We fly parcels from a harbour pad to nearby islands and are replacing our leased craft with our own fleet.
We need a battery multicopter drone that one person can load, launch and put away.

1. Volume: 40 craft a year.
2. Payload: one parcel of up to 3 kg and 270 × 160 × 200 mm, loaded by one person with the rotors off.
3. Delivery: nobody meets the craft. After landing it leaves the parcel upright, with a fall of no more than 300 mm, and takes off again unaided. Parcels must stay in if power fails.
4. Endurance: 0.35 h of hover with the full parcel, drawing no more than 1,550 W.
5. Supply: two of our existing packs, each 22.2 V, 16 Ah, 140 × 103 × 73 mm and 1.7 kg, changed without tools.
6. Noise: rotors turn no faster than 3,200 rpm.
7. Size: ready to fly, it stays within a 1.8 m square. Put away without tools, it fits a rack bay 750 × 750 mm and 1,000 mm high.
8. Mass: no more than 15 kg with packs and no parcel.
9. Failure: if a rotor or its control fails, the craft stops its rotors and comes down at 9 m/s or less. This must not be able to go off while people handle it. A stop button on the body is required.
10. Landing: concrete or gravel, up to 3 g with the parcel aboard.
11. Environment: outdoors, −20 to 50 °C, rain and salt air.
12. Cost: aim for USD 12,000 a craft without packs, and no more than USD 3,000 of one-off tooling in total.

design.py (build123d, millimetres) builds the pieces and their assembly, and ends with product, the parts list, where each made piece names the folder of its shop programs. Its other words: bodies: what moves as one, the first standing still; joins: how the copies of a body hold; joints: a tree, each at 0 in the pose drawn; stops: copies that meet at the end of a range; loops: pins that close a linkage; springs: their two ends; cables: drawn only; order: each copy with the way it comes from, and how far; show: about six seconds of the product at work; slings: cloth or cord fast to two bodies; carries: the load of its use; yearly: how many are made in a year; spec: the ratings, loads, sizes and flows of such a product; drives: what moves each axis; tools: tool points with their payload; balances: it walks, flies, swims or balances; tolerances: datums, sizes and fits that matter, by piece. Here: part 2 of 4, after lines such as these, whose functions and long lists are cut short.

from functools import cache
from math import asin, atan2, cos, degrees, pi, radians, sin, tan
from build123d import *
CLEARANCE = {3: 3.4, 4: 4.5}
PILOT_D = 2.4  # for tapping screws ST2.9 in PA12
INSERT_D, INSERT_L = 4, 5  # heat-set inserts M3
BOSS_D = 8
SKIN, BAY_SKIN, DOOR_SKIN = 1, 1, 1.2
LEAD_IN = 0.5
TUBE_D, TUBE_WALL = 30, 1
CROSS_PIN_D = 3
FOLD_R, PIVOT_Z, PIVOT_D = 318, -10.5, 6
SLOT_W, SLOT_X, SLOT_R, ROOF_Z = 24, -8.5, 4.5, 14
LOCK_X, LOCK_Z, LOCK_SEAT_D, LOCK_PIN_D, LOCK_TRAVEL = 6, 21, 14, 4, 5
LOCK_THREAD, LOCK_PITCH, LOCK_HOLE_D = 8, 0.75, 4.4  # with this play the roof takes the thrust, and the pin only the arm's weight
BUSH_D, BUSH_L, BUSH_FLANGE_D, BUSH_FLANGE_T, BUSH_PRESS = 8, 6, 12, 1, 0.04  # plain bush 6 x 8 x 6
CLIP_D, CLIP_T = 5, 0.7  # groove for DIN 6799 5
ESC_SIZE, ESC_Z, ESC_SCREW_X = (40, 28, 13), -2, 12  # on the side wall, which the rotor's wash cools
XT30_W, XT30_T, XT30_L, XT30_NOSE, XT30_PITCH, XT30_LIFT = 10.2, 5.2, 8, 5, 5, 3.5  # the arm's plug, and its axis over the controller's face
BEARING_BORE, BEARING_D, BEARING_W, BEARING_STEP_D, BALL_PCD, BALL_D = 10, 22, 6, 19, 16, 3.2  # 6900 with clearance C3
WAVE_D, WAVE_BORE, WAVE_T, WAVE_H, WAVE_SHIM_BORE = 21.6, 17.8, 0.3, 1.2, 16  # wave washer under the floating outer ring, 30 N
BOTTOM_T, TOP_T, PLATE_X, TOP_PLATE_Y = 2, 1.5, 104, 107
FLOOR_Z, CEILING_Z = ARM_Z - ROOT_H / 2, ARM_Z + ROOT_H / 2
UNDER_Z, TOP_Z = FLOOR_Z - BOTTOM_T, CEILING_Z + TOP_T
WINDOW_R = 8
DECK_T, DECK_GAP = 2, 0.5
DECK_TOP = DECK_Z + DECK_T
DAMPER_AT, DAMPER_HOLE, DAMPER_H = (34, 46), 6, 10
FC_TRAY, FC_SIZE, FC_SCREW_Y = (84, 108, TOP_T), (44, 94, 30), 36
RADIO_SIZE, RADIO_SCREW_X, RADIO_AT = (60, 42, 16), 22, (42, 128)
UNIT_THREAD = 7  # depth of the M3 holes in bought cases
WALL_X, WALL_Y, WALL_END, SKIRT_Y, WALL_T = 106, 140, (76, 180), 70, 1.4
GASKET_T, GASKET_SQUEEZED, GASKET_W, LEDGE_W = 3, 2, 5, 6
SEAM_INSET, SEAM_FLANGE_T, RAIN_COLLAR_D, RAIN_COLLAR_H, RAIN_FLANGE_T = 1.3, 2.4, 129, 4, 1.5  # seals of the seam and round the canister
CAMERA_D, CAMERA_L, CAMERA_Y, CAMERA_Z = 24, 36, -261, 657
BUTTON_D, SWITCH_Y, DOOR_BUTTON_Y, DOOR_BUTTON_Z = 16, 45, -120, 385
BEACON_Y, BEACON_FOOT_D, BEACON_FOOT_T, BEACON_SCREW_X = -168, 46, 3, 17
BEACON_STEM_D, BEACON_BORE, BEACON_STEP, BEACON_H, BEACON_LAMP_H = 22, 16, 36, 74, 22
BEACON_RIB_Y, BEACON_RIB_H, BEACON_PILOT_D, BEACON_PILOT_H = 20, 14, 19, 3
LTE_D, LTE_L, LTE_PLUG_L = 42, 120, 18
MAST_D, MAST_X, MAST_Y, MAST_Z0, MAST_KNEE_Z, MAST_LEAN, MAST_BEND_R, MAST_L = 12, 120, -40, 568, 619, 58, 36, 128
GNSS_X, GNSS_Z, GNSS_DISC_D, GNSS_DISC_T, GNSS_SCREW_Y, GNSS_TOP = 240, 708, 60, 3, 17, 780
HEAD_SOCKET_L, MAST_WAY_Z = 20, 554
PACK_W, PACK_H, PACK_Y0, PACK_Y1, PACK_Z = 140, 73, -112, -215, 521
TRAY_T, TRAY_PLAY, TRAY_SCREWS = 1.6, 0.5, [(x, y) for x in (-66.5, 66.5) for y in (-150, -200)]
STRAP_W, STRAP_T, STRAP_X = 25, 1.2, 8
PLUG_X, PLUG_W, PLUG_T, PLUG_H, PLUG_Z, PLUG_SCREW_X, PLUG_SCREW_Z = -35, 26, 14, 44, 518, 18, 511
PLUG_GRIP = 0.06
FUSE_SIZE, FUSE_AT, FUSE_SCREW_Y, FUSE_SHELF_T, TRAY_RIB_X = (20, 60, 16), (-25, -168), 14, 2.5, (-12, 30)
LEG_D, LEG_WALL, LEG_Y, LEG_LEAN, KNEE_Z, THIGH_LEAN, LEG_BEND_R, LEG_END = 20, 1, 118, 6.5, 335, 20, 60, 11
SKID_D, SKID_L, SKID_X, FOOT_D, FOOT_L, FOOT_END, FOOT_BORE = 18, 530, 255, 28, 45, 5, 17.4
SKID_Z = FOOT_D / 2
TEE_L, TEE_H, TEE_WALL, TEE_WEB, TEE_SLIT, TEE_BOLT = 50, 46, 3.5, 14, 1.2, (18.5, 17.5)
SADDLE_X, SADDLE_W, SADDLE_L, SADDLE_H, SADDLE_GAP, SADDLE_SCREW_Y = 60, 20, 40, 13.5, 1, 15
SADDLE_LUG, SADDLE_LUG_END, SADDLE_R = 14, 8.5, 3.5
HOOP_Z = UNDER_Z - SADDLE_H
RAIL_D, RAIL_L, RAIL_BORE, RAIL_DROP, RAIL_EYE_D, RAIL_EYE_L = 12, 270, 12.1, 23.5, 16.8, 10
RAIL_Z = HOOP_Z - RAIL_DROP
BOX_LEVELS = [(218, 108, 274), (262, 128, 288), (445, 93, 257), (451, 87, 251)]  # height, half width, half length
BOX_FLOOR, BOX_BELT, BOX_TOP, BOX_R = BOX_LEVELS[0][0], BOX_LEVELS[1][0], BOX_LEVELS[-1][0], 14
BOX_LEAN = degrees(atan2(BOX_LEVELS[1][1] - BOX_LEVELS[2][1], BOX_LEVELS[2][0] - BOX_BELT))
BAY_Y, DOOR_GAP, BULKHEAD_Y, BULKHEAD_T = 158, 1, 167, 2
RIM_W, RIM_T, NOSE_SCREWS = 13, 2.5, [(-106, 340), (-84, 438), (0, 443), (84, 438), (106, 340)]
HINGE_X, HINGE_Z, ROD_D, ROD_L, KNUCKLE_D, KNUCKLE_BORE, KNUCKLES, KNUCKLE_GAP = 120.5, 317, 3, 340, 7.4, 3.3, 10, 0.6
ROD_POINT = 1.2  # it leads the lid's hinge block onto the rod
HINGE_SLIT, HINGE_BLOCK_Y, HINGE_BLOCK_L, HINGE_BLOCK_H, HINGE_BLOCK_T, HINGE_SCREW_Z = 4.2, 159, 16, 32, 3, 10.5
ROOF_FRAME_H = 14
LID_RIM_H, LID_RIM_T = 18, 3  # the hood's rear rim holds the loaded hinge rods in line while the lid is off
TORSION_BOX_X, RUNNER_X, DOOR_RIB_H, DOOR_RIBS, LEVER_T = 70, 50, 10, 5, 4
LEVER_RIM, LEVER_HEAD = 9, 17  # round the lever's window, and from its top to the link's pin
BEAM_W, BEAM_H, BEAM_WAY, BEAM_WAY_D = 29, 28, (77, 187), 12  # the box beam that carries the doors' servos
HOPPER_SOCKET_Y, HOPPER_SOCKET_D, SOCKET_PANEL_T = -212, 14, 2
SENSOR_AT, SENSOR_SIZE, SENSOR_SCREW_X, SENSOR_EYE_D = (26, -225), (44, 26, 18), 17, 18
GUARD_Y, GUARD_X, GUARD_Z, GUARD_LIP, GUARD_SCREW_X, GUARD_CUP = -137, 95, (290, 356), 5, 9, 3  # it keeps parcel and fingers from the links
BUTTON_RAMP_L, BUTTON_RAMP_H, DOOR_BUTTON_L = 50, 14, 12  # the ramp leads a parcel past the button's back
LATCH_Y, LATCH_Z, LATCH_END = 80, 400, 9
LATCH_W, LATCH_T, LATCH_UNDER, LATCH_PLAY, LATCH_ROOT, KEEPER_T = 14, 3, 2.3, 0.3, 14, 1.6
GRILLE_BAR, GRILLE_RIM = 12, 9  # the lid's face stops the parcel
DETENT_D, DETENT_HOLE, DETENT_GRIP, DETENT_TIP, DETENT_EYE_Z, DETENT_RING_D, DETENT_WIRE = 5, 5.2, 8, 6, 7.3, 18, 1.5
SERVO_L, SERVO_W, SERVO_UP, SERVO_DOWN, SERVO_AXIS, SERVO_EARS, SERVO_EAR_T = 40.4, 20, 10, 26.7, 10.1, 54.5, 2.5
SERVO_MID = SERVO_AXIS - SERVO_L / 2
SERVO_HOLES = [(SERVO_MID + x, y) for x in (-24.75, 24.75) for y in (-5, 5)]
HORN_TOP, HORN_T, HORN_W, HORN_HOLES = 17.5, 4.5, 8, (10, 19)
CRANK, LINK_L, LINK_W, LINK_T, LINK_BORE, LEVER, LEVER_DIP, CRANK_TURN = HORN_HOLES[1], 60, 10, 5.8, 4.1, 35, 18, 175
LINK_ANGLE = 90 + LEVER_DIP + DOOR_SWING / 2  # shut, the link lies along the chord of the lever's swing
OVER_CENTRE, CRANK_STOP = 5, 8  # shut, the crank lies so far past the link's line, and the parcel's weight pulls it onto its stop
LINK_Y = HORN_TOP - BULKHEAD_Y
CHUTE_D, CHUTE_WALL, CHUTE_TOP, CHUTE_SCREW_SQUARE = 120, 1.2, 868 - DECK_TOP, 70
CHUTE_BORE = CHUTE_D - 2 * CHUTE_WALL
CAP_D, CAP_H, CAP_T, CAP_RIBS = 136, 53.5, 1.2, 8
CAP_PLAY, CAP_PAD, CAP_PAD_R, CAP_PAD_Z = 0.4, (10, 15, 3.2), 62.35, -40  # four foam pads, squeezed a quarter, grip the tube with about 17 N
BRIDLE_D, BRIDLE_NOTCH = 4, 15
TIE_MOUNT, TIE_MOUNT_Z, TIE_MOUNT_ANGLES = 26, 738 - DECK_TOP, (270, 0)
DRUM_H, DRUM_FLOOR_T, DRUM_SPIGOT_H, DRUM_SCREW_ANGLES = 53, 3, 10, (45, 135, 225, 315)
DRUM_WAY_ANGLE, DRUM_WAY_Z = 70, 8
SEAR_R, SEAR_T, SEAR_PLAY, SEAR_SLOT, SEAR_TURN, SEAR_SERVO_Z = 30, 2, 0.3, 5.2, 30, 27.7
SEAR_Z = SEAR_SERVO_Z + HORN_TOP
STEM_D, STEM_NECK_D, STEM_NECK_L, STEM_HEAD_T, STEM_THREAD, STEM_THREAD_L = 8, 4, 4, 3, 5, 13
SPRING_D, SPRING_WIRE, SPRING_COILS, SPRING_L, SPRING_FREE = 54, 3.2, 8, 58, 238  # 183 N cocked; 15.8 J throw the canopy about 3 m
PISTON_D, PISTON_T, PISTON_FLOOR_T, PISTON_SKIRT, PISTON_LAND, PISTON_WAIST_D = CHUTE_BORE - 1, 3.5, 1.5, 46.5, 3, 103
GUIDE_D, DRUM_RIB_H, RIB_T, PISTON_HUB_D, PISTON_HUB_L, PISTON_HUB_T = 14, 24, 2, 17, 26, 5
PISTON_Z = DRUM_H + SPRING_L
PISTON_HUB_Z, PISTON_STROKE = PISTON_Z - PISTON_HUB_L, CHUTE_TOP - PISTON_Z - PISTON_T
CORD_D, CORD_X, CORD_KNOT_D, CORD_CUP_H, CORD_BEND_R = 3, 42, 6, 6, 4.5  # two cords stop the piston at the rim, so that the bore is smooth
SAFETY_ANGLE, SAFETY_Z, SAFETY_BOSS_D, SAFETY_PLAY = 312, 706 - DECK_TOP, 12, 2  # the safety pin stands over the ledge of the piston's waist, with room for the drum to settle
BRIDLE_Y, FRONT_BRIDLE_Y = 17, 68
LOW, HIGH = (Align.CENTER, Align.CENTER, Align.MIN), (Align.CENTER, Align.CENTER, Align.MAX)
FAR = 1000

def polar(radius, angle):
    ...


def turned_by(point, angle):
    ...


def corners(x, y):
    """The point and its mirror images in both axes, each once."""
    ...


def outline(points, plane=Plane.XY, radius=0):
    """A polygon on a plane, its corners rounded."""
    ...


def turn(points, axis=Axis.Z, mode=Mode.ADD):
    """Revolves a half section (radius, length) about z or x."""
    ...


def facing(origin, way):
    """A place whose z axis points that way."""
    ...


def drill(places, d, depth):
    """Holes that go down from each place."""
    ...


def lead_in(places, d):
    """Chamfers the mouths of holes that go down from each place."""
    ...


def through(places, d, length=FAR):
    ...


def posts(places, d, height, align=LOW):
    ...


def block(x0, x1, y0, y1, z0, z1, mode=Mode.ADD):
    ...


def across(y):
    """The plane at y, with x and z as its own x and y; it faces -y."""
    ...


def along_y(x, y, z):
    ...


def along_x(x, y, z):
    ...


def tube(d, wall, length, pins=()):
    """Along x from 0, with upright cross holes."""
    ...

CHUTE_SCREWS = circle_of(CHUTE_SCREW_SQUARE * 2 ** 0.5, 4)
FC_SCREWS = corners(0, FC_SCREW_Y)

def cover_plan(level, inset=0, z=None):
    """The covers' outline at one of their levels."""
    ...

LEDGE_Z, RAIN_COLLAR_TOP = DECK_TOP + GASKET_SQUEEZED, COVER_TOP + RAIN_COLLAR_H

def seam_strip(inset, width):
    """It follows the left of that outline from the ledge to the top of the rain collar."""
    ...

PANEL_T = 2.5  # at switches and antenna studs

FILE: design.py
def make_cover_gasket():
    with BuildPart() as gasket:
        extrude(cover_plan(0, SKIN + DECK_GAP, 0), amount=GASKET_T)
        extrude(cover_plan(0, SKIN + DECK_GAP + GASKET_W, 0), amount=GASKET_T, mode=Mode.SUBTRACT)
    return gasket.part


def make_seam_gasket():
    with BuildPart() as gasket:
        extrude(Pos(-CHUTE_D / 2, -LEDGE_Z) * seam_strip(SEAM_INSET, GASKET_W), amount=GASKET_T)
    return gasket.part


def make_collar_gasket():
    return ring(CHUTE_D, RAIN_COLLAR_D, GASKET_T)


def make_beacon_mast():
    with BuildPart() as mast:
        turn([(BEACON_BORE / 2, 0), (BEACON_FOOT_D / 2, 0), (BEACON_FOOT_D / 2, BEACON_FOOT_T, 0.8), (BEACON_STEM_D / 2 + 1.5, BEACON_FOOT_T, 1), (BEACON_STEM_D / 2 + 1.5, BEACON_STEP),
              (BEACON_STEM_D / 2, BEACON_STEP), (BEACON_STEM_D / 2, BEACON_H, LEAD_IN), (BEACON_BORE / 2, BEACON_H, LEAD_IN)])
        drill([facing((0, 0, 0), (0, 0, -1))], BEACON_PILOT_D + 0.6, BEACON_PILOT_H + 0.4)
        through([(x, 0) for x in (-BEACON_SCREW_X, BEACON_SCREW_X)], CLEARANCE[3])
        drill([along_y(0, BEACON_STEM_D, BEACON_H - LTE_PLUG_L / 2)], CLEARANCE[3], BEACON_STEM_D)
        drill([along_y(0, BEACON_STEM_D, BEACON_STEP + BEACON_LAMP_H / 2)], 5, BEACON_STEM_D)
    return mast.part


def bent_tube(points, d, radius):
    """A tube of 1 mm wall through corners in the plane of x and z."""
    with BuildPart() as part:
        with BuildLine() as path:
            FilletPolyline(*[(x, 0, z) for x, z in points], radius=radius)
        with BuildSketch(Plane(path.line @ 0, z_dir=path.line % 0)):
            Circle(d / 2)
            Circle(d / 2 - TUBE_WALL, mode=Mode.SUBTRACT)
        sweep(path=path.line)
    return part.part


MAST_WAY = polar(1, 90 - MAST_LEAN)
MAST_PATH = [(0, 0), (0, MAST_KNEE_Z - MAST_Z0), (MAST_L * MAST_WAY[0], MAST_KNEE_Z - MAST_Z0 + MAST_L * MAST_WAY[1])]


def make_antenna_mast():
    return bent_tube(MAST_PATH, MAST_D, MAST_BEND_R)


def make_antenna_head():
    """Its origin is the middle of the face under the antenna."""
    end = facing((MAST_X + MAST_PATH[2][0] - GNSS_X, 0, MAST_Z0 + MAST_PATH[2][1] - GNSS_Z), (MAST_WAY[0], 0, MAST_WAY[1]))
    with BuildPart() as head:
        turn([(0, 0), (GNSS_DISC_D / 2, 0, 0.8), (GNSS_DISC_D / 2, -GNSS_DISC_T, 0.8), (10, -GNSS_DISC_T, 2), (10, -24, 4), (0, -24)])
        posts([end * Pos(0, 0, -HEAD_SOCKET_L)], MAST_D + 5, HEAD_SOCKET_L + 12)
        drill([end], MAST_D + 0.15, HEAD_SOCKET_L)
        through([end], MAST_D - 3, 26)
        drill([(0, 0, 0)], MAST_D, 18)
        through(corners(0, GNSS_SCREW_Y), CLEARANCE[3])
    return head.part


FUSE_SCREWS = [(FUSE_AT[0], FUSE_AT[1] + side * FUSE_SCREW_Y) for side in (-1, 1)]


def make_battery_tray():
    """The pack lies on a raised floor against the back wall; its leads and its fuse lie under it. z from the bottom plate."""
    x, floor, top = PACK_W / 2 + TRAY_PLAY, PACK_Z - FLOOR_Z, PACK_Z + PACK_H - FLOOR_Z
    back, front, cheek = PACK_Y0 + TRAY_T, PACK_Y1 + TRAY_T, TOP_Z - FLOOR_Z
    side = [(back, 0), (PACK_Y1, 0), (PACK_Y1, floor), (-WALL_END[1] - 4, floor), (-WALL_END[1], cheek), (PACK_Y0 - 25, cheek), (PACK_Y0, top), (back, top)]
    plugs = [facing((PLUG_X + dx, PACK_Y1, PLUG_SCREW_Z - FLOOR_Z), (0, -1, 0)) for dx in (-PLUG_SCREW_X, PLUG_SCREW_X)]
    with BuildPart() as tray:
        extrude(outline(side, Plane.YZ), amount=x + TRAY_T, both=True)
        block(-x, x, PACK_Y0, -FAR, floor, FAR, Mode.SUBTRACT)
        block(-x, x, PACK_Y0, front, 0, floor - TRAY_T, Mode.SUBTRACT)
        for rib in TRAY_RIB_X:
            block(rib - TRAY_T / 2, rib + TRAY_T / 2, PACK_Y0, front, 10, floor)
        with BuildSketch(Plane.XY.offset(floor)):
            for middle, width in ((-34, 40), (47, 28)):
                with Locations((middle, (PACK_Y0 + PACK_Y1) / 2)):
                    RectangleRounded(width, 76, 3)
        extrude(amount=-TRAY_T, mode=Mode.SUBTRACT)
        with BuildSketch(across(back)):
            with Locations((-38, floor + 38), (46, floor + 38)):
                RectangleRounded(34, 56, 6)
            with Locations((PLUG_X, floor / 2 - 1)):
                RectangleRounded(36, 15, 3)
        extrude(amount=TRAY_T, mode=Mode.SUBTRACT)
        shelf = [y + side * BOSS_D / 2 for (_, y), side in zip(FUSE_SCREWS, (-1, 1))]
        block(FUSE_AT[0] - BOSS_D, TRAY_RIB_X[0], *shelf, 0, FUSE_SHELF_T)
        block(TRAY_RIB_X[0] - TRAY_T / 2, TRAY_RIB_X[0] + TRAY_T / 2, *shelf, 0, floor)
        through(FUSE_SCREWS, CLEARANCE[3], 3 * FUSE_SHELF_T)
        posts(TRAY_SCREWS, BOSS_D + 1, floor - TRAY_T)
        drill([facing((*point, 0), (0, 0, -1)) for point in TRAY_SCREWS], PILOT_D, 10)
        posts(plugs, BOSS_D, 9, HIGH)
        drill(plugs, PILOT_D, 9)
        block(PLUG_X - 10, PLUG_X + 10, PACK_Y1, front, 5, 17, Mode.SUBTRACT)
        block(STRAP_X - STRAP_W / 2 - 1, STRAP_X + STRAP_W / 2 + 1, -FAR, 0, floor - TRAY_T - 3, floor - TRAY_T, Mode.SUBTRACT)
    return tray.part


# ---------------------------------------------------------------- landing gear

KNEE_X = SKID_X - (KNEE_Z - SKID_Z) * tan(radians(LEG_LEAN))
HALF_HOOP = [(SKID_X - LEG_END * sin(radians(LEG_LEAN)), SKID_Z + LEG_END * cos(radians(LEG_LEAN)) - HOOP_Z), (KNEE_X, KNEE_Z - HOOP_Z),
             (KNEE_X - (HOOP_Z - KNEE_Z) * tan(radians(THIGH_LEAN)), 0)]
HOOP_PATH = [*HALF_HOOP, *((-x, z) for x, z in reversed(HALF_HOOP))]


def make_leg_hoop():
    """A left and a right leg in one tube."""
    return bent_tube(HOOP_PATH, LEG_D, LEG_BEND_R)


def make_skid():
    return tube(SKID_D, TUBE_WALL, SKID_L)


def make_rail():
    return tube(RAIL_D, TUBE_WALL, RAIL_L)


def make_skid_tee():
    """Slit down to the skid: two bolts close it on leg and skid at once. z along the leg."""
    bolt_y, bolt_z = TEE_BOLT
    with BuildPart() as tee:
        turn([(0, 0), (LEG_D / 2 + TEE_WALL - 1.5, 0), (LEG_D / 2 + TEE_WALL, 8), (LEG_D / 2 + TEE_WALL, TEE_H, 1.2), (0, TEE_H)])
        posts([along_y(0, -TEE_L / 2, 0)], SKID_D + 2 * TEE_WALL, TEE_L)
        extrude(outline([(-TEE_L / 2 + 1, 0), (TEE_L / 2 - 1, 0), (TEE_L / 2 - 1, bolt_z + 5), (0, TEE_H), (-TEE_L / 2 + 1, bolt_z + 5)], Plane.YZ, 3), amount=TEE_WEB / 2, both=True)
        through([along_y(0, 0, 0)], SKID_D)
        lead_in([facing((0, side * TEE_L / 2, 0), (0, side, 0)) for side in (-1, 1)], SKID_D)
        turn([(0, LEG_END), (LEG_D / 2, LEG_END), (LEG_D / 2, TEE_H - 0.8), (LEG_D / 2 + 0.8, TEE_H), (0, TEE_H)], mode=Mode.SUBTRACT)
        block(-TEE_SLIT / 2, TEE_SLIT / 2, -FAR, FAR, 0, FAR, Mode.SUBTRACT)
        through([along_x(0, y, bolt_z) for y in (-bolt_y, bolt_y)], CLEARANCE[4])
    return tee.part


def make_hoop_pad():
    with BuildPart() as pad:
        block(-SADDLE_W / 2, SADDLE_W / 2, -SADDLE_L / 2, SADDLE_L / 2, SADDLE_GAP / 2, SADDLE_H)
        fillet(pad.edges().filter_by(Axis.Z), 3)
        through([along_x(0, 0, 0)], LEG_D)
        through(corners(0, SADDLE_SCREW_Y), CLEARANCE[4])
    return pad.part


def saddle_side():
    low, lug = -SADDLE_H + SADDLE_GAP / 2, -RAIL_DROP - SADDLE_LUG_END
    half = [(SADDLE_L / 2, -SADDLE_GAP / 2), (SADDLE_L / 2, low), (SADDLE_LUG / 2, low), (SADDLE_LUG / 2, lug)]
    with BuildSketch() as side:
        Polygon(*[(-y, z) for y, z in half], *half[::-1], align=None)
        fillet(side.vertices().filter_by(lambda v: abs(v.X) < SADDLE_LUG and abs(v.Y - low) < 0.01), SADDLE_R)
        Circle(LEG_D / 2, mode=Mode.SUBTRACT)
    return side.sketch


def make_hoop_saddle():
    """It clamps the hoop against its pad, and carries a rail of the hopper."""
    with BuildPart() as saddle:
        extrude(Plane.YZ * saddle_side(), amount=SADDLE_W / 2, both=True)
        through([along_y(0, 0, -RAIL_DROP)], RAIL_BORE)
        through(corners(0, SADDLE_SCREW_Y), 4)
        drill([along_x(SADDLE_W / 2, 0, -RAIL_DROP)], 4, SADDLE_W / 2)
    return saddle.part


# ---------------------------------------------------------------- hopper: built where it hangs

def box_x(z):
    """Half the hopper's width at a height over its belt."""
    return BOX_LEVELS[1][1] - (z - BOX_BELT) * tan(radians(BOX_LEAN))


def on_box(y, z, side=1):
    """A place on the hopper's side: z points out of it, and x along +y."""
    way = polar(1, BOX_LEAN)
    return Plane((side * box_x(z), y, z), x_dir=(0, 1, 0), z_dir=(side * way[0], 0, way[1])).location


@cache
def box_body(wall=0):
    with BuildPart() as body:
        for (z, x, y), inset, lift in zip(BOX_LEVELS, (0.65, 1.05, 0.9, 0.4), (1, 0, -0.5, -1)):
            with BuildSketch(Plane.XY.offset(z + lift * wall)):
                RectangleRounded(2 * (x - inset * wall), 2 * (y - inset * wall), BOX_R - wall)
        loft(ruled=True)
    return body.part


def box_section(wall=0):
    """The bay's outline across, at its left."""
    return [(x - inset * wall, z + lift * wall) for (z, x, y), inset, lift in zip(BOX_LEVELS, (0.65, 1.05, 0.9, 0.4), (1, 0, -0.5, -1))]


def both_sides(points):
    return [*points, *((-x, z) for x, z in reversed(points))]


KNUCKLE_PITCH = 2 * (BAY_Y - DOOR_GAP) / KNUCKLES


def knuckles(first, toward, side=1):
    """Every other knuckle of the piano hinge, with its web to the wall above (1) or below (-1)."""
    root = HINGE_Z + toward * (HINGE_SLIT + 4)
    web = [(HINGE_X + 2, HINGE_Z), (box_x(root), root), (box_x(root) - BAY_SKIN / 2, root), (box_x(HINGE_Z) - BAY_SKIN / 2, HINGE_Z + toward * 3), (HINGE_X - 2, HINGE_Z)]
    for k in range(first, KNUCKLES, 2):
        y = DOOR_GAP - BAY_Y + k * KNUCKLE_PITCH + KNUCKLE_GAP / 2
        posts([along_y(side * HINGE_X, y, HINGE_Z)], KNUCKLE_D, KNUCKLE_PITCH - KNUCKLE_GAP)
        extrude(outline([(side * x, z) for x, z in web], across(y)), amount=KNUCKLE_PITCH - KNUCKLE_GAP, dir=(0, 1, 0))
    through([along_y(side * HINGE_X, 0, HINGE_Z)], KNUCKLE_BORE)


RAIL_EYE_Y = LEG_Y - SADDLE_LUG / 2 - 0.5 - RAIL_EYE_L / 2
HOOD_FRAMES = [(0, 6, 6, WALL_T), *((end * (RAIL_EYE_Y - 6), 7, ROOF_FRAME_H, 2) for end in (-1, 1)),
               (RIM_T / 2 - BAY_Y, RIM_W, RIM_W, RIM_T), (BAY_Y - LID_RIM_T / 2, RIM_W, LID_RIM_H, LID_RIM_T)]  # y, width, depth, thickness
DOOR_BUTTON_PLACE = on_box(DOOR_BUTTON_Y, DOOR_BUTTON_Z)
LATCH_PLACES = [on_box(LATCH_Y, LATCH_Z, side) for side in (1, -1)]


def on_latches(y0, y1, width, outer, inner, mode=Mode.ADD):
    """A bar along each of the lid's tongues, between two depths under the hopper's side."""
    with Locations(*(place * Pos((y0 + y1) / 2 - LATCH_Y, 0, -outer) for place in LATCH_PLACES)):
        Box(y1 - y0, width, inner - outer, align=HIGH, mode=mode)


def make_hopper_hood():
    slot_w, slot_floor, tip = LATCH_W + 2 * LATCH_PLAY, LATCH_UNDER + LATCH_T + LATCH_PLAY, LATCH_Y - LATCH_END
    ramp = [(BUTTON_D / 2 + 5, -BAY_SKIN / 2), (BUTTON_D / 2 + 5, -BUTTON_RAMP_H), (BUTTON_RAMP_L, -BAY_SKIN / 2)]
    with BuildPart() as hood:
        extrude(outline(both_sides(box_section()), Plane.XZ), amount=BAY_Y, both=True)
        extrude(outline(both_sides(box_section(BAY_SKIN)), Plane.XZ), amount=BAY_Y, both=True, mode=Mode.SUBTRACT)
        for y, width, depth, thickness in HOOD_FRAMES:
            with BuildSketch(across(y)):
                Polygon(*both_sides(box_section(BAY_SKIN / 2)), align=None)
                Polygon(*both_sides([(box_x(z) - width, z) for z in (BOX_BELT, BOX_TOP - depth)]), align=None, mode=Mode.SUBTRACT)
            extrude(amount=thickness / 2, both=True)
        block(-FAR, FAR, -FAR, FAR, 0, HINGE_Z + HINGE_SLIT, Mode.SUBTRACT)
        for side in (-1, 1):
            knuckles(1, 1, side)
        for x, y in corners(SADDLE_X, RAIL_EYE_Y):
            posts([along_y(x, y - RAIL_EYE_L / 2, RAIL_Z)], RAIL_EYE_D, RAIL_EYE_L)
            extrude(outline([(x - 15, BOX_TOP - BAY_SKIN), (x + 15, BOX_TOP - BAY_SKIN), (x + 7.5, RAIL_Z + 3), (x - 7.5, RAIL_Z + 3)], across(y)), amount=RAIL_EYE_L / 2, both=True)
        through([along_y(x, 0, RAIL_Z) for x in (-SADDLE_X, SADDLE_X)], RAIL_D + 0.3)
        through([along_y(x, -BAY_Y, z) for x, z in NOSE_SCREWS], CLEARANCE[3], 3 * RIM_T)
        for y0, y1 in ((tip, RAIL_EYE_Y), (BAY_Y - 2 * RIM_T, BAY_Y)):  # keepers for the lid's tongues
            on_latches(y0, y1, slot_w + 2 * KEEPER_T, BAY_SKIN / 2, slot_floor + KEEPER_T)
        on_latches(tip, BAY_Y, slot_w, LATCH_UNDER - LATCH_PLAY, slot_floor, Mode.SUBTRACT)
        drill(LATCH_PLACES, DETENT_HOLE, DETENT_GRIP)
        posts([DOOR_BUTTON_PLACE * Pos(0, 0, -BAY_SKIN / 2)], BUTTON_D + 3, PANEL_T - BAY_SKIN / 2, HIGH)
        through([DOOR_BUTTON_PLACE], BUTTON_D + 0.3, 10)
        extrude(DOOR_BUTTON_PLACE * outline(ramp, Plane.XZ), amount=RIB_T / 2, both=True)
    return hood.part


LEVER_PIN = tuple(a + b for a, b in zip((HINGE_X, HINGE_Z), polar(LEVER, 180 + LEVER_DIP)))
CRANK_ANGLE = LINK_ANGLE - OVER_CENTRE
CRANK_AXIS = tuple(a + b - c for a, b, c in zip(LEVER_PIN, polar(LINK_L, LINK_ANGLE), polar(CRANK, CRANK_ANGLE)))
DOOR_SERVO_PLACES = [Plane((side * CRANK_AXIS[0], -BULKHEAD_Y, CRANK_AXIS[1]), x_dir=(side, 0, 0), z_dir=(0, 1, 0)).location for side in (1, -1)]
CRANK_PLACES = [servo * Rot(0, 0, -side * CRANK_ANGLE) for servo, side in zip(DOOR_SERVO_PLACES, (1, -1))]
HINGE_SCREWS = [Pos(0, z, 0) for z in (-HINGE_SCREW_Z, HINGE_SCREW_Z)]
ROD_OUT, ROD_UP = turned_by((HINGE_X - box_x(HINGE_Z), 0), -BOX_LEAN)  # the hinge rod: out of the wall, and up along it
HINGE_BLOCK_PLACES = [on_box(-HINGE_BLOCK_Y - HINGE_BLOCK_L / 2, HINGE_Z + ROD_UP * cos(radians(BOX_LEAN)), side) for side in (1, -1)]
GUARD_SEATS = [along_y(x, GUARD_Y - GUARD_CUP - SKIN - 1, CRANK_AXIS[1]) for x in (-GUARD_SCREW_X, GUARD_SCREW_X)]
SENSOR_PLACES = [Pos(side * SENSOR_AT[0], SENSOR_AT[1], BOX_FLOOR + PANEL_T) for side in (1, -1)]
SENSOR_SCREWS = [place * Pos(x, 0, -PANEL_T) for place in SENSOR_PLACES for x in (-SENSOR_SCREW_X, SENSOR_SCREW_X)]


@cache
def box_end():
    """The shell of the hopper's front end, with the bosses for its hinge blocks."""
    hinges = [foot * screw for foot in HINGE_BLOCK_PLACES for screw in HINGE_SCREWS]
    with BuildPart() as end:
        add(box_body())
        add(box_body(SKIN), mode=Mode.SUBTRACT)
        block(-FAR, FAR, -BAY_Y, FAR, 0, FAR, Mode.SUBTRACT)
        posts([place * Pos(0, 0, -SKIN / 2) for place in hinges], BOSS_D, 8, HIGH)
        drill(hinges, PILOT_D, 11)
    return end.part


def make_hopper_nose():
    """A box beam across its bulkhead carries both doors' servos, which the links would otherwise twist, and the stops of their cranks."""
    face, low, high = -BULKHEAD_Y, CRANK_AXIS[1] - BEAM_H / 2, CRANK_AXIS[1] + BEAM_H / 2
    within_rim = lambda z: (box_x(z) - RIM_W - 1, z)
    screws = [along_y(x, -BAY_Y, z) for x, z in NOSE_SCREWS]
    hinges = [foot * screw for foot in HINGE_BLOCK_PLACES for screw in HINGE_SCREWS]
    servos = [servo * Pos(x, y) for servo in DOOR_SERVO_PLACES for x, y in SERVO_HOLES]
    with BuildPart() as bulkhead:
        extrude(outline(both_sides(box_section(SKIN / 2)), across(face)), amount=BULKHEAD_T)
        for window in ([(100, 229), within_rim(BOX_BELT), within_rim(low - 2)], [within_rim(high + CRANK_STOP + 2), (80, 430)]):
            extrude(outline(both_sides(window), across(face), WINDOW_R), amount=BULKHEAD_T, mode=Mode.SUBTRACT)
        extrude(outline(both_sides([(box_x(z) - SKIN / 2, z) for z in (low, high)]), across(face - BULKHEAD_T / 2)), amount=BEAM_W - BULKHEAD_T / 2)
        block(-FAR, FAR, face - BULKHEAD_T, face - BEAM_W + SKIN, low + SKIN, high - SKIN, Mode.SUBTRACT)
        drill([(side * BEAM_WAY[0], -BEAM_WAY[1], high) for side in (-1, 1)], BEAM_WAY_D, SKIN)
        posts([(0, HOPPER_SOCKET_Y, BOX_TOP - SKIN / 2)], HOPPER_SOCKET_D + 7, SOCKET_PANEL_T - SKIN / 2, HIGH)
        with BuildSketch(across(face)):  # the lip toward the hood is doubled
            Polygon(*both_sides(box_section(SKIN / 2)), align=None)
            Polygon(*both_sides(box_section(2 * SKIN)), align=None, mode=Mode.SUBTRACT)
        extrude(amount=BULKHEAD_Y - BAY_Y, dir=(0, 1, 0))
        posts(screws, BOSS_D + 3, BULKHEAD_Y + BULKHEAD_T - BAY_Y, HIGH)
        posts(servos, BOSS_D, 9, HIGH)
        with Locations(*(crank * Pos(CRANK - CRANK_STOP / 4, side * (HORN_W + CRANK_STOP) / 2, -BULKHEAD_T / 2) for crank, side in zip(CRANK_PLACES, (1, -1)))):
            Box(CRANK_STOP, CRANK_STOP, HORN_TOP + BULKHEAD_T / 2 - 0.5, align=LOW)
        posts(GUARD_SEATS, BOSS_D, GUARD_SEATS[0].position.Y - face + BULKHEAD_T / 2, HIGH)
        posts([place * Pos(0, 0, SKIN / 2) for place in SENSOR_SCREWS], BOSS_D + 2, PANEL_T - SKIN / 2)
    with BuildPart() as nose:
        add(box_end())
        add(bulkhead.part)
        drill(screws + servos + hinges + GUARD_SEATS, PILOT_D, 11)
        with Locations(*(servo * Pos(SERVO_MID, 0) for servo in DOOR_SERVO_PLACES)):
            Box(SERVO_L + 0.6, SERVO_W + 0.6, 20, mode=Mode.SUBTRACT)
            Box(SERVO_L + 3.6, 5, 20, mode=Mode.SUBTRACT)  # the lead passes here
        through(SENSOR_PLACES, SENSOR_EYE_D, 10)
        through(SENSOR_SCREWS, CLEARANCE[3], 10)
        through([(0, HOPPER_SOCKET_Y, BOX_TOP)], HOPPER_SOCKET_D + 0.3, 10)
    return nose.part


def make_hopper_lid():
    """It slides onto the ends of the hinge rods, and its tongues into the hood's keepers. The parcel goes in here, onto the shut doors."""
    within_rim = lambda z: (box_x(z) - GRILLE_RIM, z)
    bar, sill, head = GRILLE_BAR / 2, BOX_FLOOR + GRILLE_RIM, BOX_TOP - GRILLE_RIM
    windows = [[(bar, sill), (BOX_LEVELS[0][1] - GRILLE_RIM / 2, sill), within_rim(BOX_BELT), within_rim(HINGE_Z - bar), (bar, HINGE_Z - bar)],
               [(bar, HINGE_Z + bar), within_rim(HINGE_Z + bar), within_rim(head), (bar, head)]]
    root, half = BAY_Y + LATCH_ROOT - LATCH_Y, LATCH_W / 2
    tongue = [(-LATCH_END, half - 2), (3 - LATCH_END, half), (root, half), (root, -half), (3 - LATCH_END, -half), (-LATCH_END, 2 - half)]
    with BuildPart() as grille:
        extrude(outline(both_sides(box_section(SKIN / 2)), across(BAY_Y + WALL_T)), amount=WALL_T)
        for side in (-1, 1):
            for window in windows:
                extrude(outline([(side * x, z) for x, z in window], across(BAY_Y + WALL_T), WINDOW_R), amount=WALL_T, mode=Mode.SUBTRACT)
        on_latches(BAY_Y, BAY_Y + LATCH_ROOT, LATCH_W, SKIN / 2, LATCH_UNDER + LATCH_T)
        for place in LATCH_PLACES:
            extrude(place * outline(tongue, Plane.XY.offset(-LATCH_UNDER - LATCH_T)), amount=LATCH_T)
        drill(LATCH_PLACES, DETENT_HOLE + 0.2, DETENT_GRIP)
    with BuildPart() as lid:
        add(box_end(), rotation=(0, 0, 180))
        add(grille.part)
    return lid.part


def make_link_guard():
    """Its lips slope away from the parcel, and its screws' heads lie in cups."""
    low, high = GUARD_Z
    face = [(GUARD_Y - GUARD_LIP, low - GUARD_LIP), (GUARD_Y, low), (GUARD_Y, high), (GUARD_Y - GUARD_LIP, high + GUARD_LIP)]
    back = [(y - SKIN * lean, z) for (y, z), lean in zip(face, (1.5, 1.2, 1.2, 1.5))]
    cups = [along_y(seat.position.X, GUARD_Y, seat.position.Z) for seat in GUARD_SEATS]
    with BuildPart() as guard:
        extrude(outline(face + back[::-1], Plane.YZ), amount=GUARD_X, both=True)
        posts(cups, BOSS_D + 2, GUARD_Y - GUARD_SEATS[0].position.Y, HIGH)
        drill(cups, BOSS_D - 1, GUARD_CUP)
        through(cups, CLEARANCE[3])
    return guard.part


@cache
def make_hopper_door():
    """The left one. A closed box in its corner takes the lever's torque along it, and the parcel slides in on its lip and runner."""
    length = BAY_Y - DOOR_GAP
    (floor_x, _), (belt_x, _) = box_section()[:2]
    top, gap = HINGE_Z - HINGE_SLIT, DOOR_GAP / 2
    inner = box_section(DOOR_SKIN)
    slope = Vector(belt_x - TORSION_BOX_X, BOX_BELT - BOX_FLOOR).normalized()
    rib_end = TORSION_BOX_X + 1 + DOOR_RIB_H * slope.X / slope.Y
    brace = [(TORSION_BOX_X, BOX_FLOOR + DOOR_SKIN / 2), (TORSION_BOX_X + DOOR_SKIN / slope.Y, BOX_FLOOR + DOOR_SKIN / 2), (belt_x - DOOR_SKIN / 2, BOX_BELT + 1), (belt_x - DOOR_SKIN, BOX_BELT + 1 + DOOR_SKIN)]
    rib = [(gap, BOX_FLOOR + DOOR_SKIN / 2), (TORSION_BOX_X + 1, BOX_FLOOR + DOOR_SKIN / 2), (rib_end - 1.2, BOX_FLOOR + DOOR_RIB_H), (gap, BOX_FLOOR + DOOR_RIB_H)]
    lever = [(box_x(top - 2) - DOOR_SKIN / 2, top - 2), (HINGE_X - 2, HINGE_Z), (LEVER_PIN[0], LEVER_PIN[1] + 4), (LEVER_PIN[0] - 4, LEVER_PIN[1]),
             (TORSION_BOX_X + 1, BOX_FLOOR + DOOR_SKIN * 0.7), (belt_x - DOOR_SKIN * 0.7, BOX_BELT + 1.5)]
    end_wall = [*box_section(DOOR_SKIN / 2)[:2], *lever[:-3:-1]]
    pin = along_y(LEVER_PIN[0], LINK_Y, LEVER_PIN[1])
    with BuildPart() as door:
        extrude(outline([(gap, BOX_FLOOR), (floor_x, BOX_FLOOR), (belt_x, BOX_BELT), (box_x(top), top), (box_x(top) - DOOR_SKIN, top), inner[1], inner[0], (gap, inner[0][1])], Plane.XZ), amount=length, both=True)
        extrude(outline(brace, Plane.XZ), amount=length, both=True)
        for x in (gap, RUNNER_X):
            block(x, x + DOOR_SKIN, -length, length, BOX_FLOOR, BOX_FLOOR + DOOR_RIB_H)
        for k in range(DOOR_RIBS):
            extrude(outline(rib, across(-length + k * (2 * length - WALL_T) / (DOOR_RIBS - 1))), amount=WALL_T, dir=(0, 1, 0))
        extrude(outline(lever, across(-length)), amount=LEVER_T, dir=(0, 1, 0))
        with BuildSketch(across(-length)) as window:
            add(outline(lever))
            offset(amount=-LEVER_RIM, kind=Kind.INTERSECTION)
            split(bisect_by=Plane.XZ.offset(LEVER_HEAD - LEVER_PIN[1]))
            fillet(window.vertices(), WINDOW_R)
        extrude(amount=LEVER_T, dir=(0, 1, 0), mode=Mode.SUBTRACT)
        extrude(outline(end_wall, across(-length)), amount=WALL_T, dir=(0, 1, 0))  # the box's other end stays open for the powder
        posts([pin], BOSS_D + 3, length + LINK_Y, HIGH)
        drill([pin], INSERT_D, length + LINK_Y)
        knuckles(0, -1)  # the first stands on the lever, beside the nose's hinge block, and takes the link's pull
    return door.part


def make_right_hopper_door():
    return mirror(make_hopper_door(), Plane.YZ)


ROD_SECTION = [(0, -ROD_L / 2), (ROD_D / 2, -ROD_L / 2, ROD_POINT), (ROD_D / 2, ROD_L / 2, ROD_POINT), (0, ROD_L / 2)]


def make_hinge_rod():
    with BuildPart() as rod:
        turn(ROD_SECTION)
    return rod.part


def make_hinge_block():
    """It holds the end of a hinge rod; the hole is open toward +x."""
    rod = along_x(HINGE_BLOCK_L / 2, 0, ROD_OUT)
    with BuildPart() as piece:
        with BuildSketch():
            RectangleRounded(HINGE_BLOCK_L, HINGE_BLOCK_H, 3)
        extrude(amount=HINGE_BLOCK_T)
        Box(HINGE_BLOCK_L, 11, 8, align=LOW)
        fillet(piece.edges().filter_by(Axis.X).group_by(Axis.Z)[-1], 3)
        drill([rod], KNUCKLE_BORE, ROD_L / 2 - HINGE_BLOCK_Y + 0.3)
        lead_in([rod], KNUCKLE_BORE)
        through(HINGE_SCREWS, CLEARANCE[3])
    return piece.part


def make_door_link():
    with BuildPart() as link:
        with BuildSketch():
            with Locations((LINK_L / 2, 0)):
                SlotCenterToCenter(LINK_L, LINK_W)
        extrude(amount=LINK_T)
        through([(0, 0), (LINK_L, 0)], LINK_BORE)
    return link.part

# ---------------------------------------------------------------- parachute: z from the deck

SEAR_SERVO_PLACE = Pos(-SEAR_R, 0, SEAR_SERVO_Z) * Rot(0, 0, -90)
DRUM_SCREWS = [facing((*polar(CHUTE_D / 2, a), DRUM_H + DRUM_SPIGOT_H / 2), (*polar(1, a), 0)) for a in DRUM_SCREW_ANGLES]


def make_chute_drum():
    """It hides the servo and the sear; its floor seats the spring, guides the stem and backs the sear against the stem's pull."""
    anvil = SEAR_Z + SEAR_T + SEAR_PLAY
    under, r, spigot = DRUM_H - DRUM_FLOOR_T, CHUTE_BORE / 2, CHUTE_BORE / 2 - 0.15
    seat, ears = SPRING_D / 2 - SPRING_WIRE - 0.5, SEAR_SERVO_Z + SERVO_EAR_T
    servo = [SEAR_SERVO_PLACE * Pos(x, y, SERVO_EAR_T) * Rot(180, 0, 0) for x, y in SERVO_HOLES]
    with BuildPart() as drum:
        turn([(r, 0), (CHUTE_D / 2, 0), (CHUTE_D / 2, DRUM_H), (spigot, DRUM_H), (spigot, DRUM_H + DRUM_SPIGOT_H, LEAD_IN), (spigot - 1.6, DRUM_H + DRUM_SPIGOT_H), (spigot - 1.6, DRUM_H),
              (seat, DRUM_H), (seat, DRUM_H + 5, LEAD_IN), (seat - 1.6, DRUM_H + 5), (seat - 1.6, DRUM_H), (GUIDE_D / 2, DRUM_H), (GUIDE_D / 2, PISTON_HUB_Z - 1, LEAD_IN),
              (STEM_D / 2 + 0.3, PISTON_HUB_Z - 1, 1), (STEM_D / 2 + 0.3, anvil), (7.5, anvil), (7.5, under), (r, under)])
        for k in range(6):
            rib = [(GUIDE_D / 2 - 1, DRUM_H - 1), (seat - 1, DRUM_H - 1), (seat - 1, DRUM_H + 4), (GUIDE_D / 2 - 1, DRUM_H + DRUM_RIB_H)]
            extrude(outline(rib, Plane.XZ.rotated((0, 0, 30 + 60 * k))), amount=RIB_T / 2, both=True)
        posts(CHUTE_SCREWS, BOSS_D + 2, 12)
        with PolarLocations(CHUTE_SCREWS[0][0] + 2, 4):
            Box(r - CHUTE_SCREWS[0][0] - 1.4, 2, under, align=(Align.MIN, Align.CENTER, Align.MIN))
        drill([facing((x, y, 0), (0, 0, -1)) for x, y in CHUTE_SCREWS], INSERT_D + 1, 12)
        posts(servo, BOSS_D, under - ears, HIGH)
        with Locations(SEAR_SERVO_PLACE * Pos(SERVO_MID, 0)):
            Box(SERVO_L + 0.6, SERVO_W + 0.6, 2 * SERVO_UP + 4, mode=Mode.SUBTRACT)
        drill(servo, PILOT_D, 10)
        posts([place * Pos(0, 0, -CHUTE_WALL - 0.6) for place in DRUM_SCREWS], BOSS_D, 8, HIGH)
        drill(DRUM_SCREWS, PILOT_D, 12)
        drill([(*polar(CORD_X + 4, a), DRUM_H) for a in (-72, -24, 24, 72, 108, 156)], 16, DRUM_FLOOR_T)  # air follows the piston through these
        drill([(x, 0, DRUM_H) for x in (-CORD_X, CORD_X)], CORD_D + 0.4, DRUM_FLOOR_T)
        through([facing((*polar(r, DRUM_WAY_ANGLE), DRUM_WAY_Z), (*polar(1, DRUM_WAY_ANGLE), 0))], 10, 10)  # the servo's lead
    return drum.part


RAIN_FLANGE_Z = RAIN_COLLAR_TOP + GASKET_SQUEEZED - DECK_TOP
TIE_MOUNT_PLACES = [Rot(0, 0, a) * Plane((CHUTE_D / 2 + 0.5, 0, TIE_MOUNT_Z), x_dir=(0, 1, 0), z_dir=(1, 0, 0)).location for a in TIE_MOUNT_ANGLES]


SAFETY_PLACE = Rot(0, 0, SAFETY_ANGLE) * Plane((CHUTE_BORE / 2 + DETENT_GRIP - 0.5, 0, SAFETY_Z), x_dir=(0, 1, 0), z_dir=(1, 0, 0)).location


def make_chute_tube():
    """Its bore is smooth. A flange sheds rain over the covers' collar, a ribbed boss takes the safety pin, and the bridle leaves through notches in its rim."""
    r, boss = CHUTE_BORE / 2, CHUTE_BORE / 2 + DETENT_GRIP - 0.5
    gusset = [(r, RAIN_FLANGE_Z + 1), (RAIN_COLLAR_D / 2, RAIN_FLANGE_Z + 1), (boss - 0.5, SAFETY_Z), (r, SAFETY_Z + 2 * SAFETY_BOSS_D)]
    with BuildPart() as canister:
        turn([(0, DRUM_H), (CHUTE_D / 2, DRUM_H), (CHUTE_D / 2, CHUTE_TOP, LEAD_IN), (0, CHUTE_TOP)])
        posts([(0, 0, RAIN_FLANGE_Z)], RAIN_COLLAR_D + 1, RAIN_FLANGE_T)
        with Locations(*TIE_MOUNT_PLACES):
            Box(TIE_MOUNT, TIE_MOUNT, 4, align=HIGH)
        posts([SAFETY_PLACE], SAFETY_BOSS_D, DETENT_GRIP + 1, HIGH)
        extrude(outline(gusset, Plane.XZ.rotated((0, 0, SAFETY_ANGLE))), amount=RIB_T, both=True)
        through([(0, 0)], CHUTE_BORE)
        drill([SAFETY_PLACE], DETENT_HOLE, DETENT_GRIP + 1)
        through(DRUM_SCREWS, CLEARANCE[3], 10)
        with BuildSketch(Plane.YZ):
            with Locations((-BRIDLE_Y, CHUTE_TOP), (BRIDLE_Y, CHUTE_TOP)):
                SlotOverall(2 * BRIDLE_NOTCH, BRIDLE_D + 2, rotation=90)
        extrude(amount=CHUTE_D, both=True, mode=Mode.SUBTRACT)
    return canister.part


def make_chute_piston():
    """Two lands guide it, and the safety pin stands in the waist between them. z from the spring's seat."""
    r, waist, seat, hub = PISTON_D / 2, PISTON_WAIST_D / 2, SPRING_D / 2 - SPRING_WIRE - 0.5, PISTON_HUB_D / 2
    under, ledge, nut = PISTON_T - PISTON_FLOOR_T, SAFETY_Z - DETENT_D / 2 - SAFETY_PLAY - PISTON_Z, PISTON_HUB_T - PISTON_HUB_L
    cups = [(x, 0, PISTON_T) for x in (-CORD_X, CORD_X)]
    with BuildPart() as piston:
        turn([(STEM_THREAD / 2 + 0.2, -PISTON_HUB_L), (hub, -PISTON_HUB_L, LEAD_IN), (hub, under), (seat - 1.6, under), (seat - 1.6, -4), (seat, -4, LEAD_IN), (seat, 0),
              (CORD_X - CORD_KNOT_D, 0), (CORD_X - CORD_KNOT_D, under), (waist - SKIN, under), (waist - SKIN, ledge - 2), (r - SKIN, ledge - 2), (r - SKIN, -PISTON_SKIRT), (r, -PISTON_SKIRT),
              (r, ledge, 0.3), (waist, ledge), (waist, under), (r - SKIN, under), (r - SKIN, -PISTON_LAND), (r, -PISTON_LAND), (r, PISTON_T, 0.3),
              (hub - RIB_T, PISTON_T, 0.3), (hub - RIB_T, nut), (STEM_THREAD / 2 + 0.2, nut)])
        for k in range(6):
            spoke = [(hub - 1, 1 - PISTON_HUB_L), (seat - 1, -3), (seat - 1, PISTON_T - 1), (hub - 1, PISTON_T - 1)]
            extrude(outline(spoke, Plane.XZ.rotated((0, 0, 60 * k))), amount=RIB_T / 2, both=True)
        posts(cups, CORD_KNOT_D + 4, CORD_CUP_H + 2, HIGH)
        for side in (-1, 1):
            block(side * CORD_X, side * (waist - SKIN / 2), -RIB_T, RIB_T, under - CORD_CUP_H, under)
        drill(cups, CORD_KNOT_D + 1, CORD_CUP_H)
        through(cups, CORD_D + 0.4, 3 * CORD_CUP_H)
    return piston.part


STEM_TOP = PISTON_HUB_Z - SEAR_Z
STEM_SECTION = [(0, -STEM_HEAD_T), (STEM_D / 2, -STEM_HEAD_T, 1), (STEM_D / 2, 0), (STEM_NECK_D / 2, 0), (STEM_NECK_D / 2, STEM_NECK_L), (STEM_D / 2, STEM_NECK_L, 1), (STEM_D / 2, STEM_TOP, 0.3),
                (1.9, STEM_TOP), (1.9, STEM_TOP + 2), (STEM_THREAD / 2, STEM_TOP + 2), (STEM_THREAD / 2, STEM_TOP + STEM_THREAD_L, 0.6), (0, STEM_TOP + STEM_THREAD_L)]


def make_chute_stem():
    """z from the face of its head, which pulls on the sear."""
    with BuildPart() as stem:
        turn(STEM_SECTION)
    return stem.part


def make_chute_sear():
    """It turns about its origin; the slot opens to -y."""
    with BuildPart() as sear:
        with BuildSketch() as plan:
            Polygon((5, -5), (SEAR_R + 8, -5), (SEAR_R + 8, 9), (SEAR_R - 6, 9), (5, 5), align=None)
            with Locations((SEAR_R - 0.2, -5)):
                SlotCenterToCenter(10, SEAR_SLOT, rotation=90, mode=Mode.SUBTRACT)
            fillet(plan.vertices().filter_by(lambda v: abs(v.Y) > 4), 1.5)
        extrude(amount=SEAR_T)
        through([(x, 0) for x in HORN_HOLES], 3.2)
    return sear.part


def make_chute_spring():
    return ring(SPRING_D - 2 * SPRING_WIRE, SPRING_D, SPRING_L)


CAP_PAD_PLACES = [Rot(0, 0, 45 + 90 * k) * Plane((CAP_PAD_R, 0, CAP_PAD_Z), x_dir=(0, 1, 0), z_dir=(-1, 0, 0)).location for k in range(4)]


def make_chute_cap():
    """Its ribs centre it and foam pads hold it; the bridle leaves between them. It is tied to the canopy's apex, and flies with it. z from the tube's rim."""
    r, low, rib = CAP_D / 2, CAP_T - CAP_H, CHUTE_D / 2 + CAP_PLAY
    with BuildPart() as cap:
        turn([(0, CAP_T), (r, CAP_T, 5), (r - 2, low), (r - 2 - CAP_T, low), (r - CAP_T, 0, 4), (0, 0)])
        for k in range(CAP_RIBS):
            side = Plane.XZ.rotated((0, 0, (k + 0.5) * 360 / CAP_RIBS))
            extrude(outline([(rib, 0.5), (rib, low + 6), (rib + 2, low + 1), (r - 2.5, low + 1), (r - 0.8, -4), (r - 5, 0.5)], side), amount=1, both=True)
        with Locations(*CAP_PAD_PLACES):
            Box(CAP_PAD[0] + 1, CAP_PAD[1] + 1, 3.3, align=HIGH)
    return cap.part


# ---------------------------------------------------------------- bought parts

def ring(bore, d, height):
    with BuildPart() as part:
        Cylinder(d / 2, height, align=LOW)
        through([(0, 0)], bore)
    return part.part


def key_socket(z, af, depth):
    with BuildSketch(Plane.XY.offset(z)) as socket:
        RegularPolygon(af / 2, 6, major_radius=False)
    extrude(socket.sketch, amount=-depth, mode=Mode.SUBTRACT)


@cache
def make_button_screw(d, length):
    """ISO 7380."""
    head, high, key = {3: (5.7, 1.65, 2), 4: (7.6, 2.2, 2.5)}[d]
    with BuildPart() as screw:
        turn([(0, -length), (d / 2, -length, 0.12 * d), (d / 2, 0), (head / 2, 0), (head / 2, 0.15 * high), (0.45 * head, 0.45 * high), (0.35 * head, 0.78 * high), (0.22 * head, high), (0, high)])
        key_socket(high, key, 0.6 * high)
    return screw.part


@cache
def make_cap_screw(d, length):
    """ISO 4762."""
    head, key = {3: (5.5, 2.5), 4: (7, 3)}[d]
    with BuildPart() as screw:
        turn([(0, -length), (d / 2, -length, 0.12 * d), (d / 2, 0), (head / 2, 0), (head / 2, d, 0.1 * d), (0, d)])
        key_socket(d, key, 0.55 * d)
    return screw.part


@cache
def make_tapping_screw():
    with BuildPart() as screw:
        turn([(0, -9.5), (0.3, -9.5), (1.45, -7.2), (1.45, 0), (2.75, 0), (2.75, 1.4), (1.8, 2.4), (0, 2.4)])
        with Locations((0, 0, 2.4)), PolarLocations(0, 2, angular_range=180):
            Box(2.8, 0.7, 1.3, align=HIGH, mode=Mode.SUBTRACT)
    return screw.part


def make_set_screw():
    with BuildPart() as screw:
        turn([(0, -5), (2, -5, 0.5), (2, 0), (0, 0)])
        key_socket(0, 2, 2)
    return screw.part


def make_shoulder_screw(d, length, thread, tail, head, high):
    with BuildPart() as screw:
        turn([(0, -tail), (thread / 2, -tail, 0.4), (thread / 2, 0), (d / 2, 0), (d / 2, length), (head / 2, length), (head / 2, length + high, 0.4), (0, length + high)])
        key_socket(length + high, d / 2, high / 2)
    return screw.part


@cache
def make_nut(d, af, high, collar=0):
    """With a collar: the nylon-insert nut ISO 10511."""
    with BuildPart() as nut:
        with BuildSketch():
            RegularPolygon(af / 2, 6, major_radius=False)
        extrude(amount=high)
        if collar:
            turn([(0, high), (0.47 * af, high), (0.4 * af, high + collar), (0, high + collar)])
        through([(0, 0)], d)
    return nut.part


def make_insert(d, length):
    with BuildPart() as insert:
        Cylinder(d / 2 + 0.5, length, align=HIGH)
        through([(0, 0)], d)
    return insert.part


def make_spring_pin(length):
    with BuildPart() as pin:
        turn([(0.9, -length / 2), (CROSS_PIN_D / 2, -length / 2, 0.4), (CROSS_PIN_D / 2, length / 2, 0.4), (0.9, length / 2)])
    return pin.part


def make_e_clip():
    with BuildPart() as clip:
        add(ring(CLIP_D, 11, CLIP_T))
        extrude(outline([(0, -2.05), (3, -2.05), (6, -3.5), (6, 3.5), (3, 2.05), (0, 2.05)]), amount=CLIP_T, mode=Mode.SUBTRACT)
    return clip.part


def make_bush():
    with BuildPart() as bush:
        r, seat = PIVOT_D / 2 + 0.02, (BUSH_D + BUSH_PRESS) / 2
        turn([(r, BUSH_FLANGE_T), (BUSH_FLANGE_D / 2, BUSH_FLANGE_T), (BUSH_FLANGE_D / 2, 0), (seat, 0), (seat, BUSH_FLANGE_T - BUSH_L, 0.4), (r, BUSH_FLANGE_T - BUSH_L)])
    return bush.part


def make_disc_spring():
    """DIN 2093 C 16, unloaded: the cap presses it 0.3 flatter."""
    with BuildPart() as disc:
        turn([(4.15, 0), (8, 0.5), (7.95, 0.9), (4.1, 0.4)])
    return disc.part


def make_wave_washer():
    """At its working height; free it stands 2.06."""
    wave = (WAVE_H - WAVE_T) / 2
    rims = [Edge.make_spline([(*polar(d / 2, a), wave + wave * cos(radians(3 * a))) for a in range(0, 360, 10)], periodic=True) for d in (WAVE_BORE, WAVE_D)]
    with BuildPart() as washer:
        extrude(Face.make_surface_from_curves(*rims), amount=WAVE_T, dir=(0, 0, 1))
    return washer.part


def make_detent_pin():
    """Its sprung ball, just beyond the grip, is drawn pressed in"""
    with BuildPart() as pin:
        turn([(0, -DETENT_GRIP - DETENT_TIP), (DETENT_D / 2, -DETENT_GRIP - DETENT_TIP, 0.75), (DETENT_D / 2, 0), (4, 0), (4, 2, 0.3), (DETENT_D / 2, 2), (DETENT_D / 2, 10, 0.6), (0, 10)])
        for side in (-1, 1):
            block(side * 1.5, side * DETENT_D, -DETENT_D, DETENT_D, 2, 10, Mode.SUBTRACT)
        through([along_x(0, 0, DETENT_EYE_Z)], 2.4)
        with Locations((DETENT_D / 2 - 0.95, 0, -DETENT_GRIP - 1)):
            Sphere(1)
    return pin.part


def make_detent_ring():
    with BuildPart() as pull:
        Torus((DETENT_RING_D - DETENT_WIRE) / 2, DETENT_WIRE / 2)
    return pull.part


def make_piston_cord():
    """Knotted under the drum's floor and in the piston's cup; its folds pay out the stroke. z from the drum's floor."""
    low, high, rungs = -DRUM_FLOOR_T, SPRING_L + PISTON_T - CORD_CUP_H, 5
    width = (PISTON_STROKE + 2 * rungs * (2 - pi / 2) * CORD_BEND_R) / (2 * rungs - 2)
    sides = [0, *(width * (-1) ** k for k in range(rungs - 1)), 0]
    folds = [(0, y, 7 + (2 * CORD_BEND_R + 1) * k) for k in range(rungs) for y in sides[k:k + 2]]
    with BuildPart() as cord:
        with BuildLine() as path:
            FilletPolyline((0, 0, low), *folds, (0, 0, high), radius=CORD_BEND_R)
        with BuildSketch(Plane.XY.offset(low)):
            Circle(CORD_D / 2)
        sweep(path=path.line)
        for z, way_ in ((low, -1), (high, 1)):
            turn([(0, z), (CORD_KNOT_D / 2, z, 0.5), (CORD_KNOT_D / 2, z + way_ * 5, 1.5), (0, z + way_ * 5)])
    return cord.part


def make_inner_ring():
    with BuildPart() as inner:
        turn([(BEARING_BORE / 2, 0, 0.3), (6.9, 0), (6.9, BEARING_W), (BEARING_BORE / 2, BEARING_W, 0.3)])
        with Locations((0, 0, BEARING_W / 2)):
            Torus(BALL_PCD / 2, BALL_D / 2 + 0.05, mode=Mode.SUBTRACT)
    return inner.part


def make_outer_ring():
    """With the balls and seals."""
    with BuildPart() as outer:
        turn([(7, 0.3), (9, 0.3), (9, 0), (BEARING_D / 2, 0, 0.3), (BEARING_D / 2, BEARING_W, 0.3), (9, BEARING_W), (9, BEARING_W - 0.3), (7, BEARING_W - 0.3)])
        with Locations((0, 0, BEARING_W / 2)):
            Torus(BALL_PCD / 2, BALL_D / 2)
    return outer.part


LOCK_THREAD_L = LOCK_Z - ROOF_Z - 0.2


def make_lock_body():
    with BuildPart() as body:
        add(make_nut(LOCK_THREAD, 10, 3))
        turn([(0, -LOCK_THREAD_L), (LOCK_THREAD / 2, -LOCK_THREAD_L, LEAD_IN), (LOCK_THREAD / 2, 3), (0, 3)])
        through([(0, 0)], LOCK_PIN_D + 0.05)
    return body.part


def make_lock_pin():
    tip = 0.3 - LOCK_THREAD_L - LOCK_TRAVEL
    with BuildPart() as pin:
        turn([(0, tip), (LOCK_PIN_D / 2 - 0.01, tip, LEAD_IN), (LOCK_PIN_D / 2 - 0.01, 3), (6, 3), (5.5, 7), (8, 10), (8, 14, 1.5), (0, 14)])
    return pin.part


def case(size, holes=(), radius=3):
    """A bought box that stands on z = 0, tapped M3 from below."""
    with BuildPart() as unit:
        with BuildSketch():
            RectangleRounded(size[0], size[1], radius)
        extrude(amount=size[2])
        chamfer(unit.edges().group_by(Axis.Z)[-1], 1)
        if holes:
            drill([facing((x, y, 0), (0, 0, -1)) for x, y in holes], 3, UNIT_THREAD)
    return unit.part


XT30_PLACE = Plane((0, 0, ESC_SIZE[2] + XT30_LIFT), x_dir=(0, -1, 0), z_dir=(-1, 0, 0)).location  # the socket's mouth, on the controller


def xt30_nose(grip=0):
    """Two corners are cut, so that it goes in one way only."""
    x, y = XT30_W / 2 - 0.8, XT30_T / 2 - 0.8 + grip / 2
    return outline([(-x, -y), (x - 1, -y), (x, -0.8), (x, 0.8), (x - 1, y), (-x, y)])


def make_arm_plug():
    with BuildPart() as plug:
        Box(XT30_W, XT30_T, XT30_L, align=LOW)
        extrude(xt30_nose(PLUG_GRIP), amount=-XT30_NOSE)
    return plug.part


def make_speed_controller():
    with BuildPart() as esc:
        add(case(ESC_SIZE, corners(ESC_SCREW_X, 0)))
        with Locations((0, 0, ESC_SIZE[2])), GridLocations(1, 4, 1, 6):
            Box(ESC_SIZE[0] - 16, 2, 3, align=HIGH, mode=Mode.SUBTRACT)
        block(0, XT30_NOSE + XT30_L, -XT30_W / 2, XT30_W / 2, ESC_SIZE[2] - 3, ESC_SIZE[2] + XT30_LIFT + XT30_T / 2)
        extrude(XT30_PLACE * xt30_nose(), amount=-XT30_NOSE - 0.5, mode=Mode.SUBTRACT)
    return esc.part


def make_flight_controller():
    with BuildPart() as controller:
        add(case((*FC_SIZE[:2], 16), FC_SCREWS))
        add(case((38, 38, FC_SIZE[2])))
    return controller.part


def make_radio():
    return case(RADIO_SIZE, corners(RADIO_SCREW_X, 0))


def make_ground_sensor():
    with BuildPart() as sensor:
        add(case(SENSOR_SIZE, corners(SENSOR_SCREW_X, 0)))
        Cylinder(SENSOR_EYE_D / 2 - 0.5, PANEL_T, align=HIGH)
    return sensor.part


def make_camera():
    with BuildPart() as camera:
        turn([(0, 1.5), (5, 1.5), (9, 3), (9.5, 0), (CAMERA_D / 2, 0, LEAD_IN), (CAMERA_D / 2, CAMERA_L, 2), (0, CAMERA_L)])
    return camera.part


def make_damper():
    low, high = -TOP_T, DAMPER_H + FC_TRAY[2]
    neck = DAMPER_HOLE / 2
    with BuildPart() as damper:
        turn([(1.5, low - 1.5), (neck, low - 1.5), (neck + 0.8, low), (neck, low), (neck, 0), (5, 0), (6.5, 3), (6.5, DAMPER_H - 3), (5, DAMPER_H), (neck, DAMPER_H), (neck, high),
              (neck + 0.8, high), (neck, high + 1.5), (1.5, high + 1.5)])
    return damper.part


STUD_L = 6
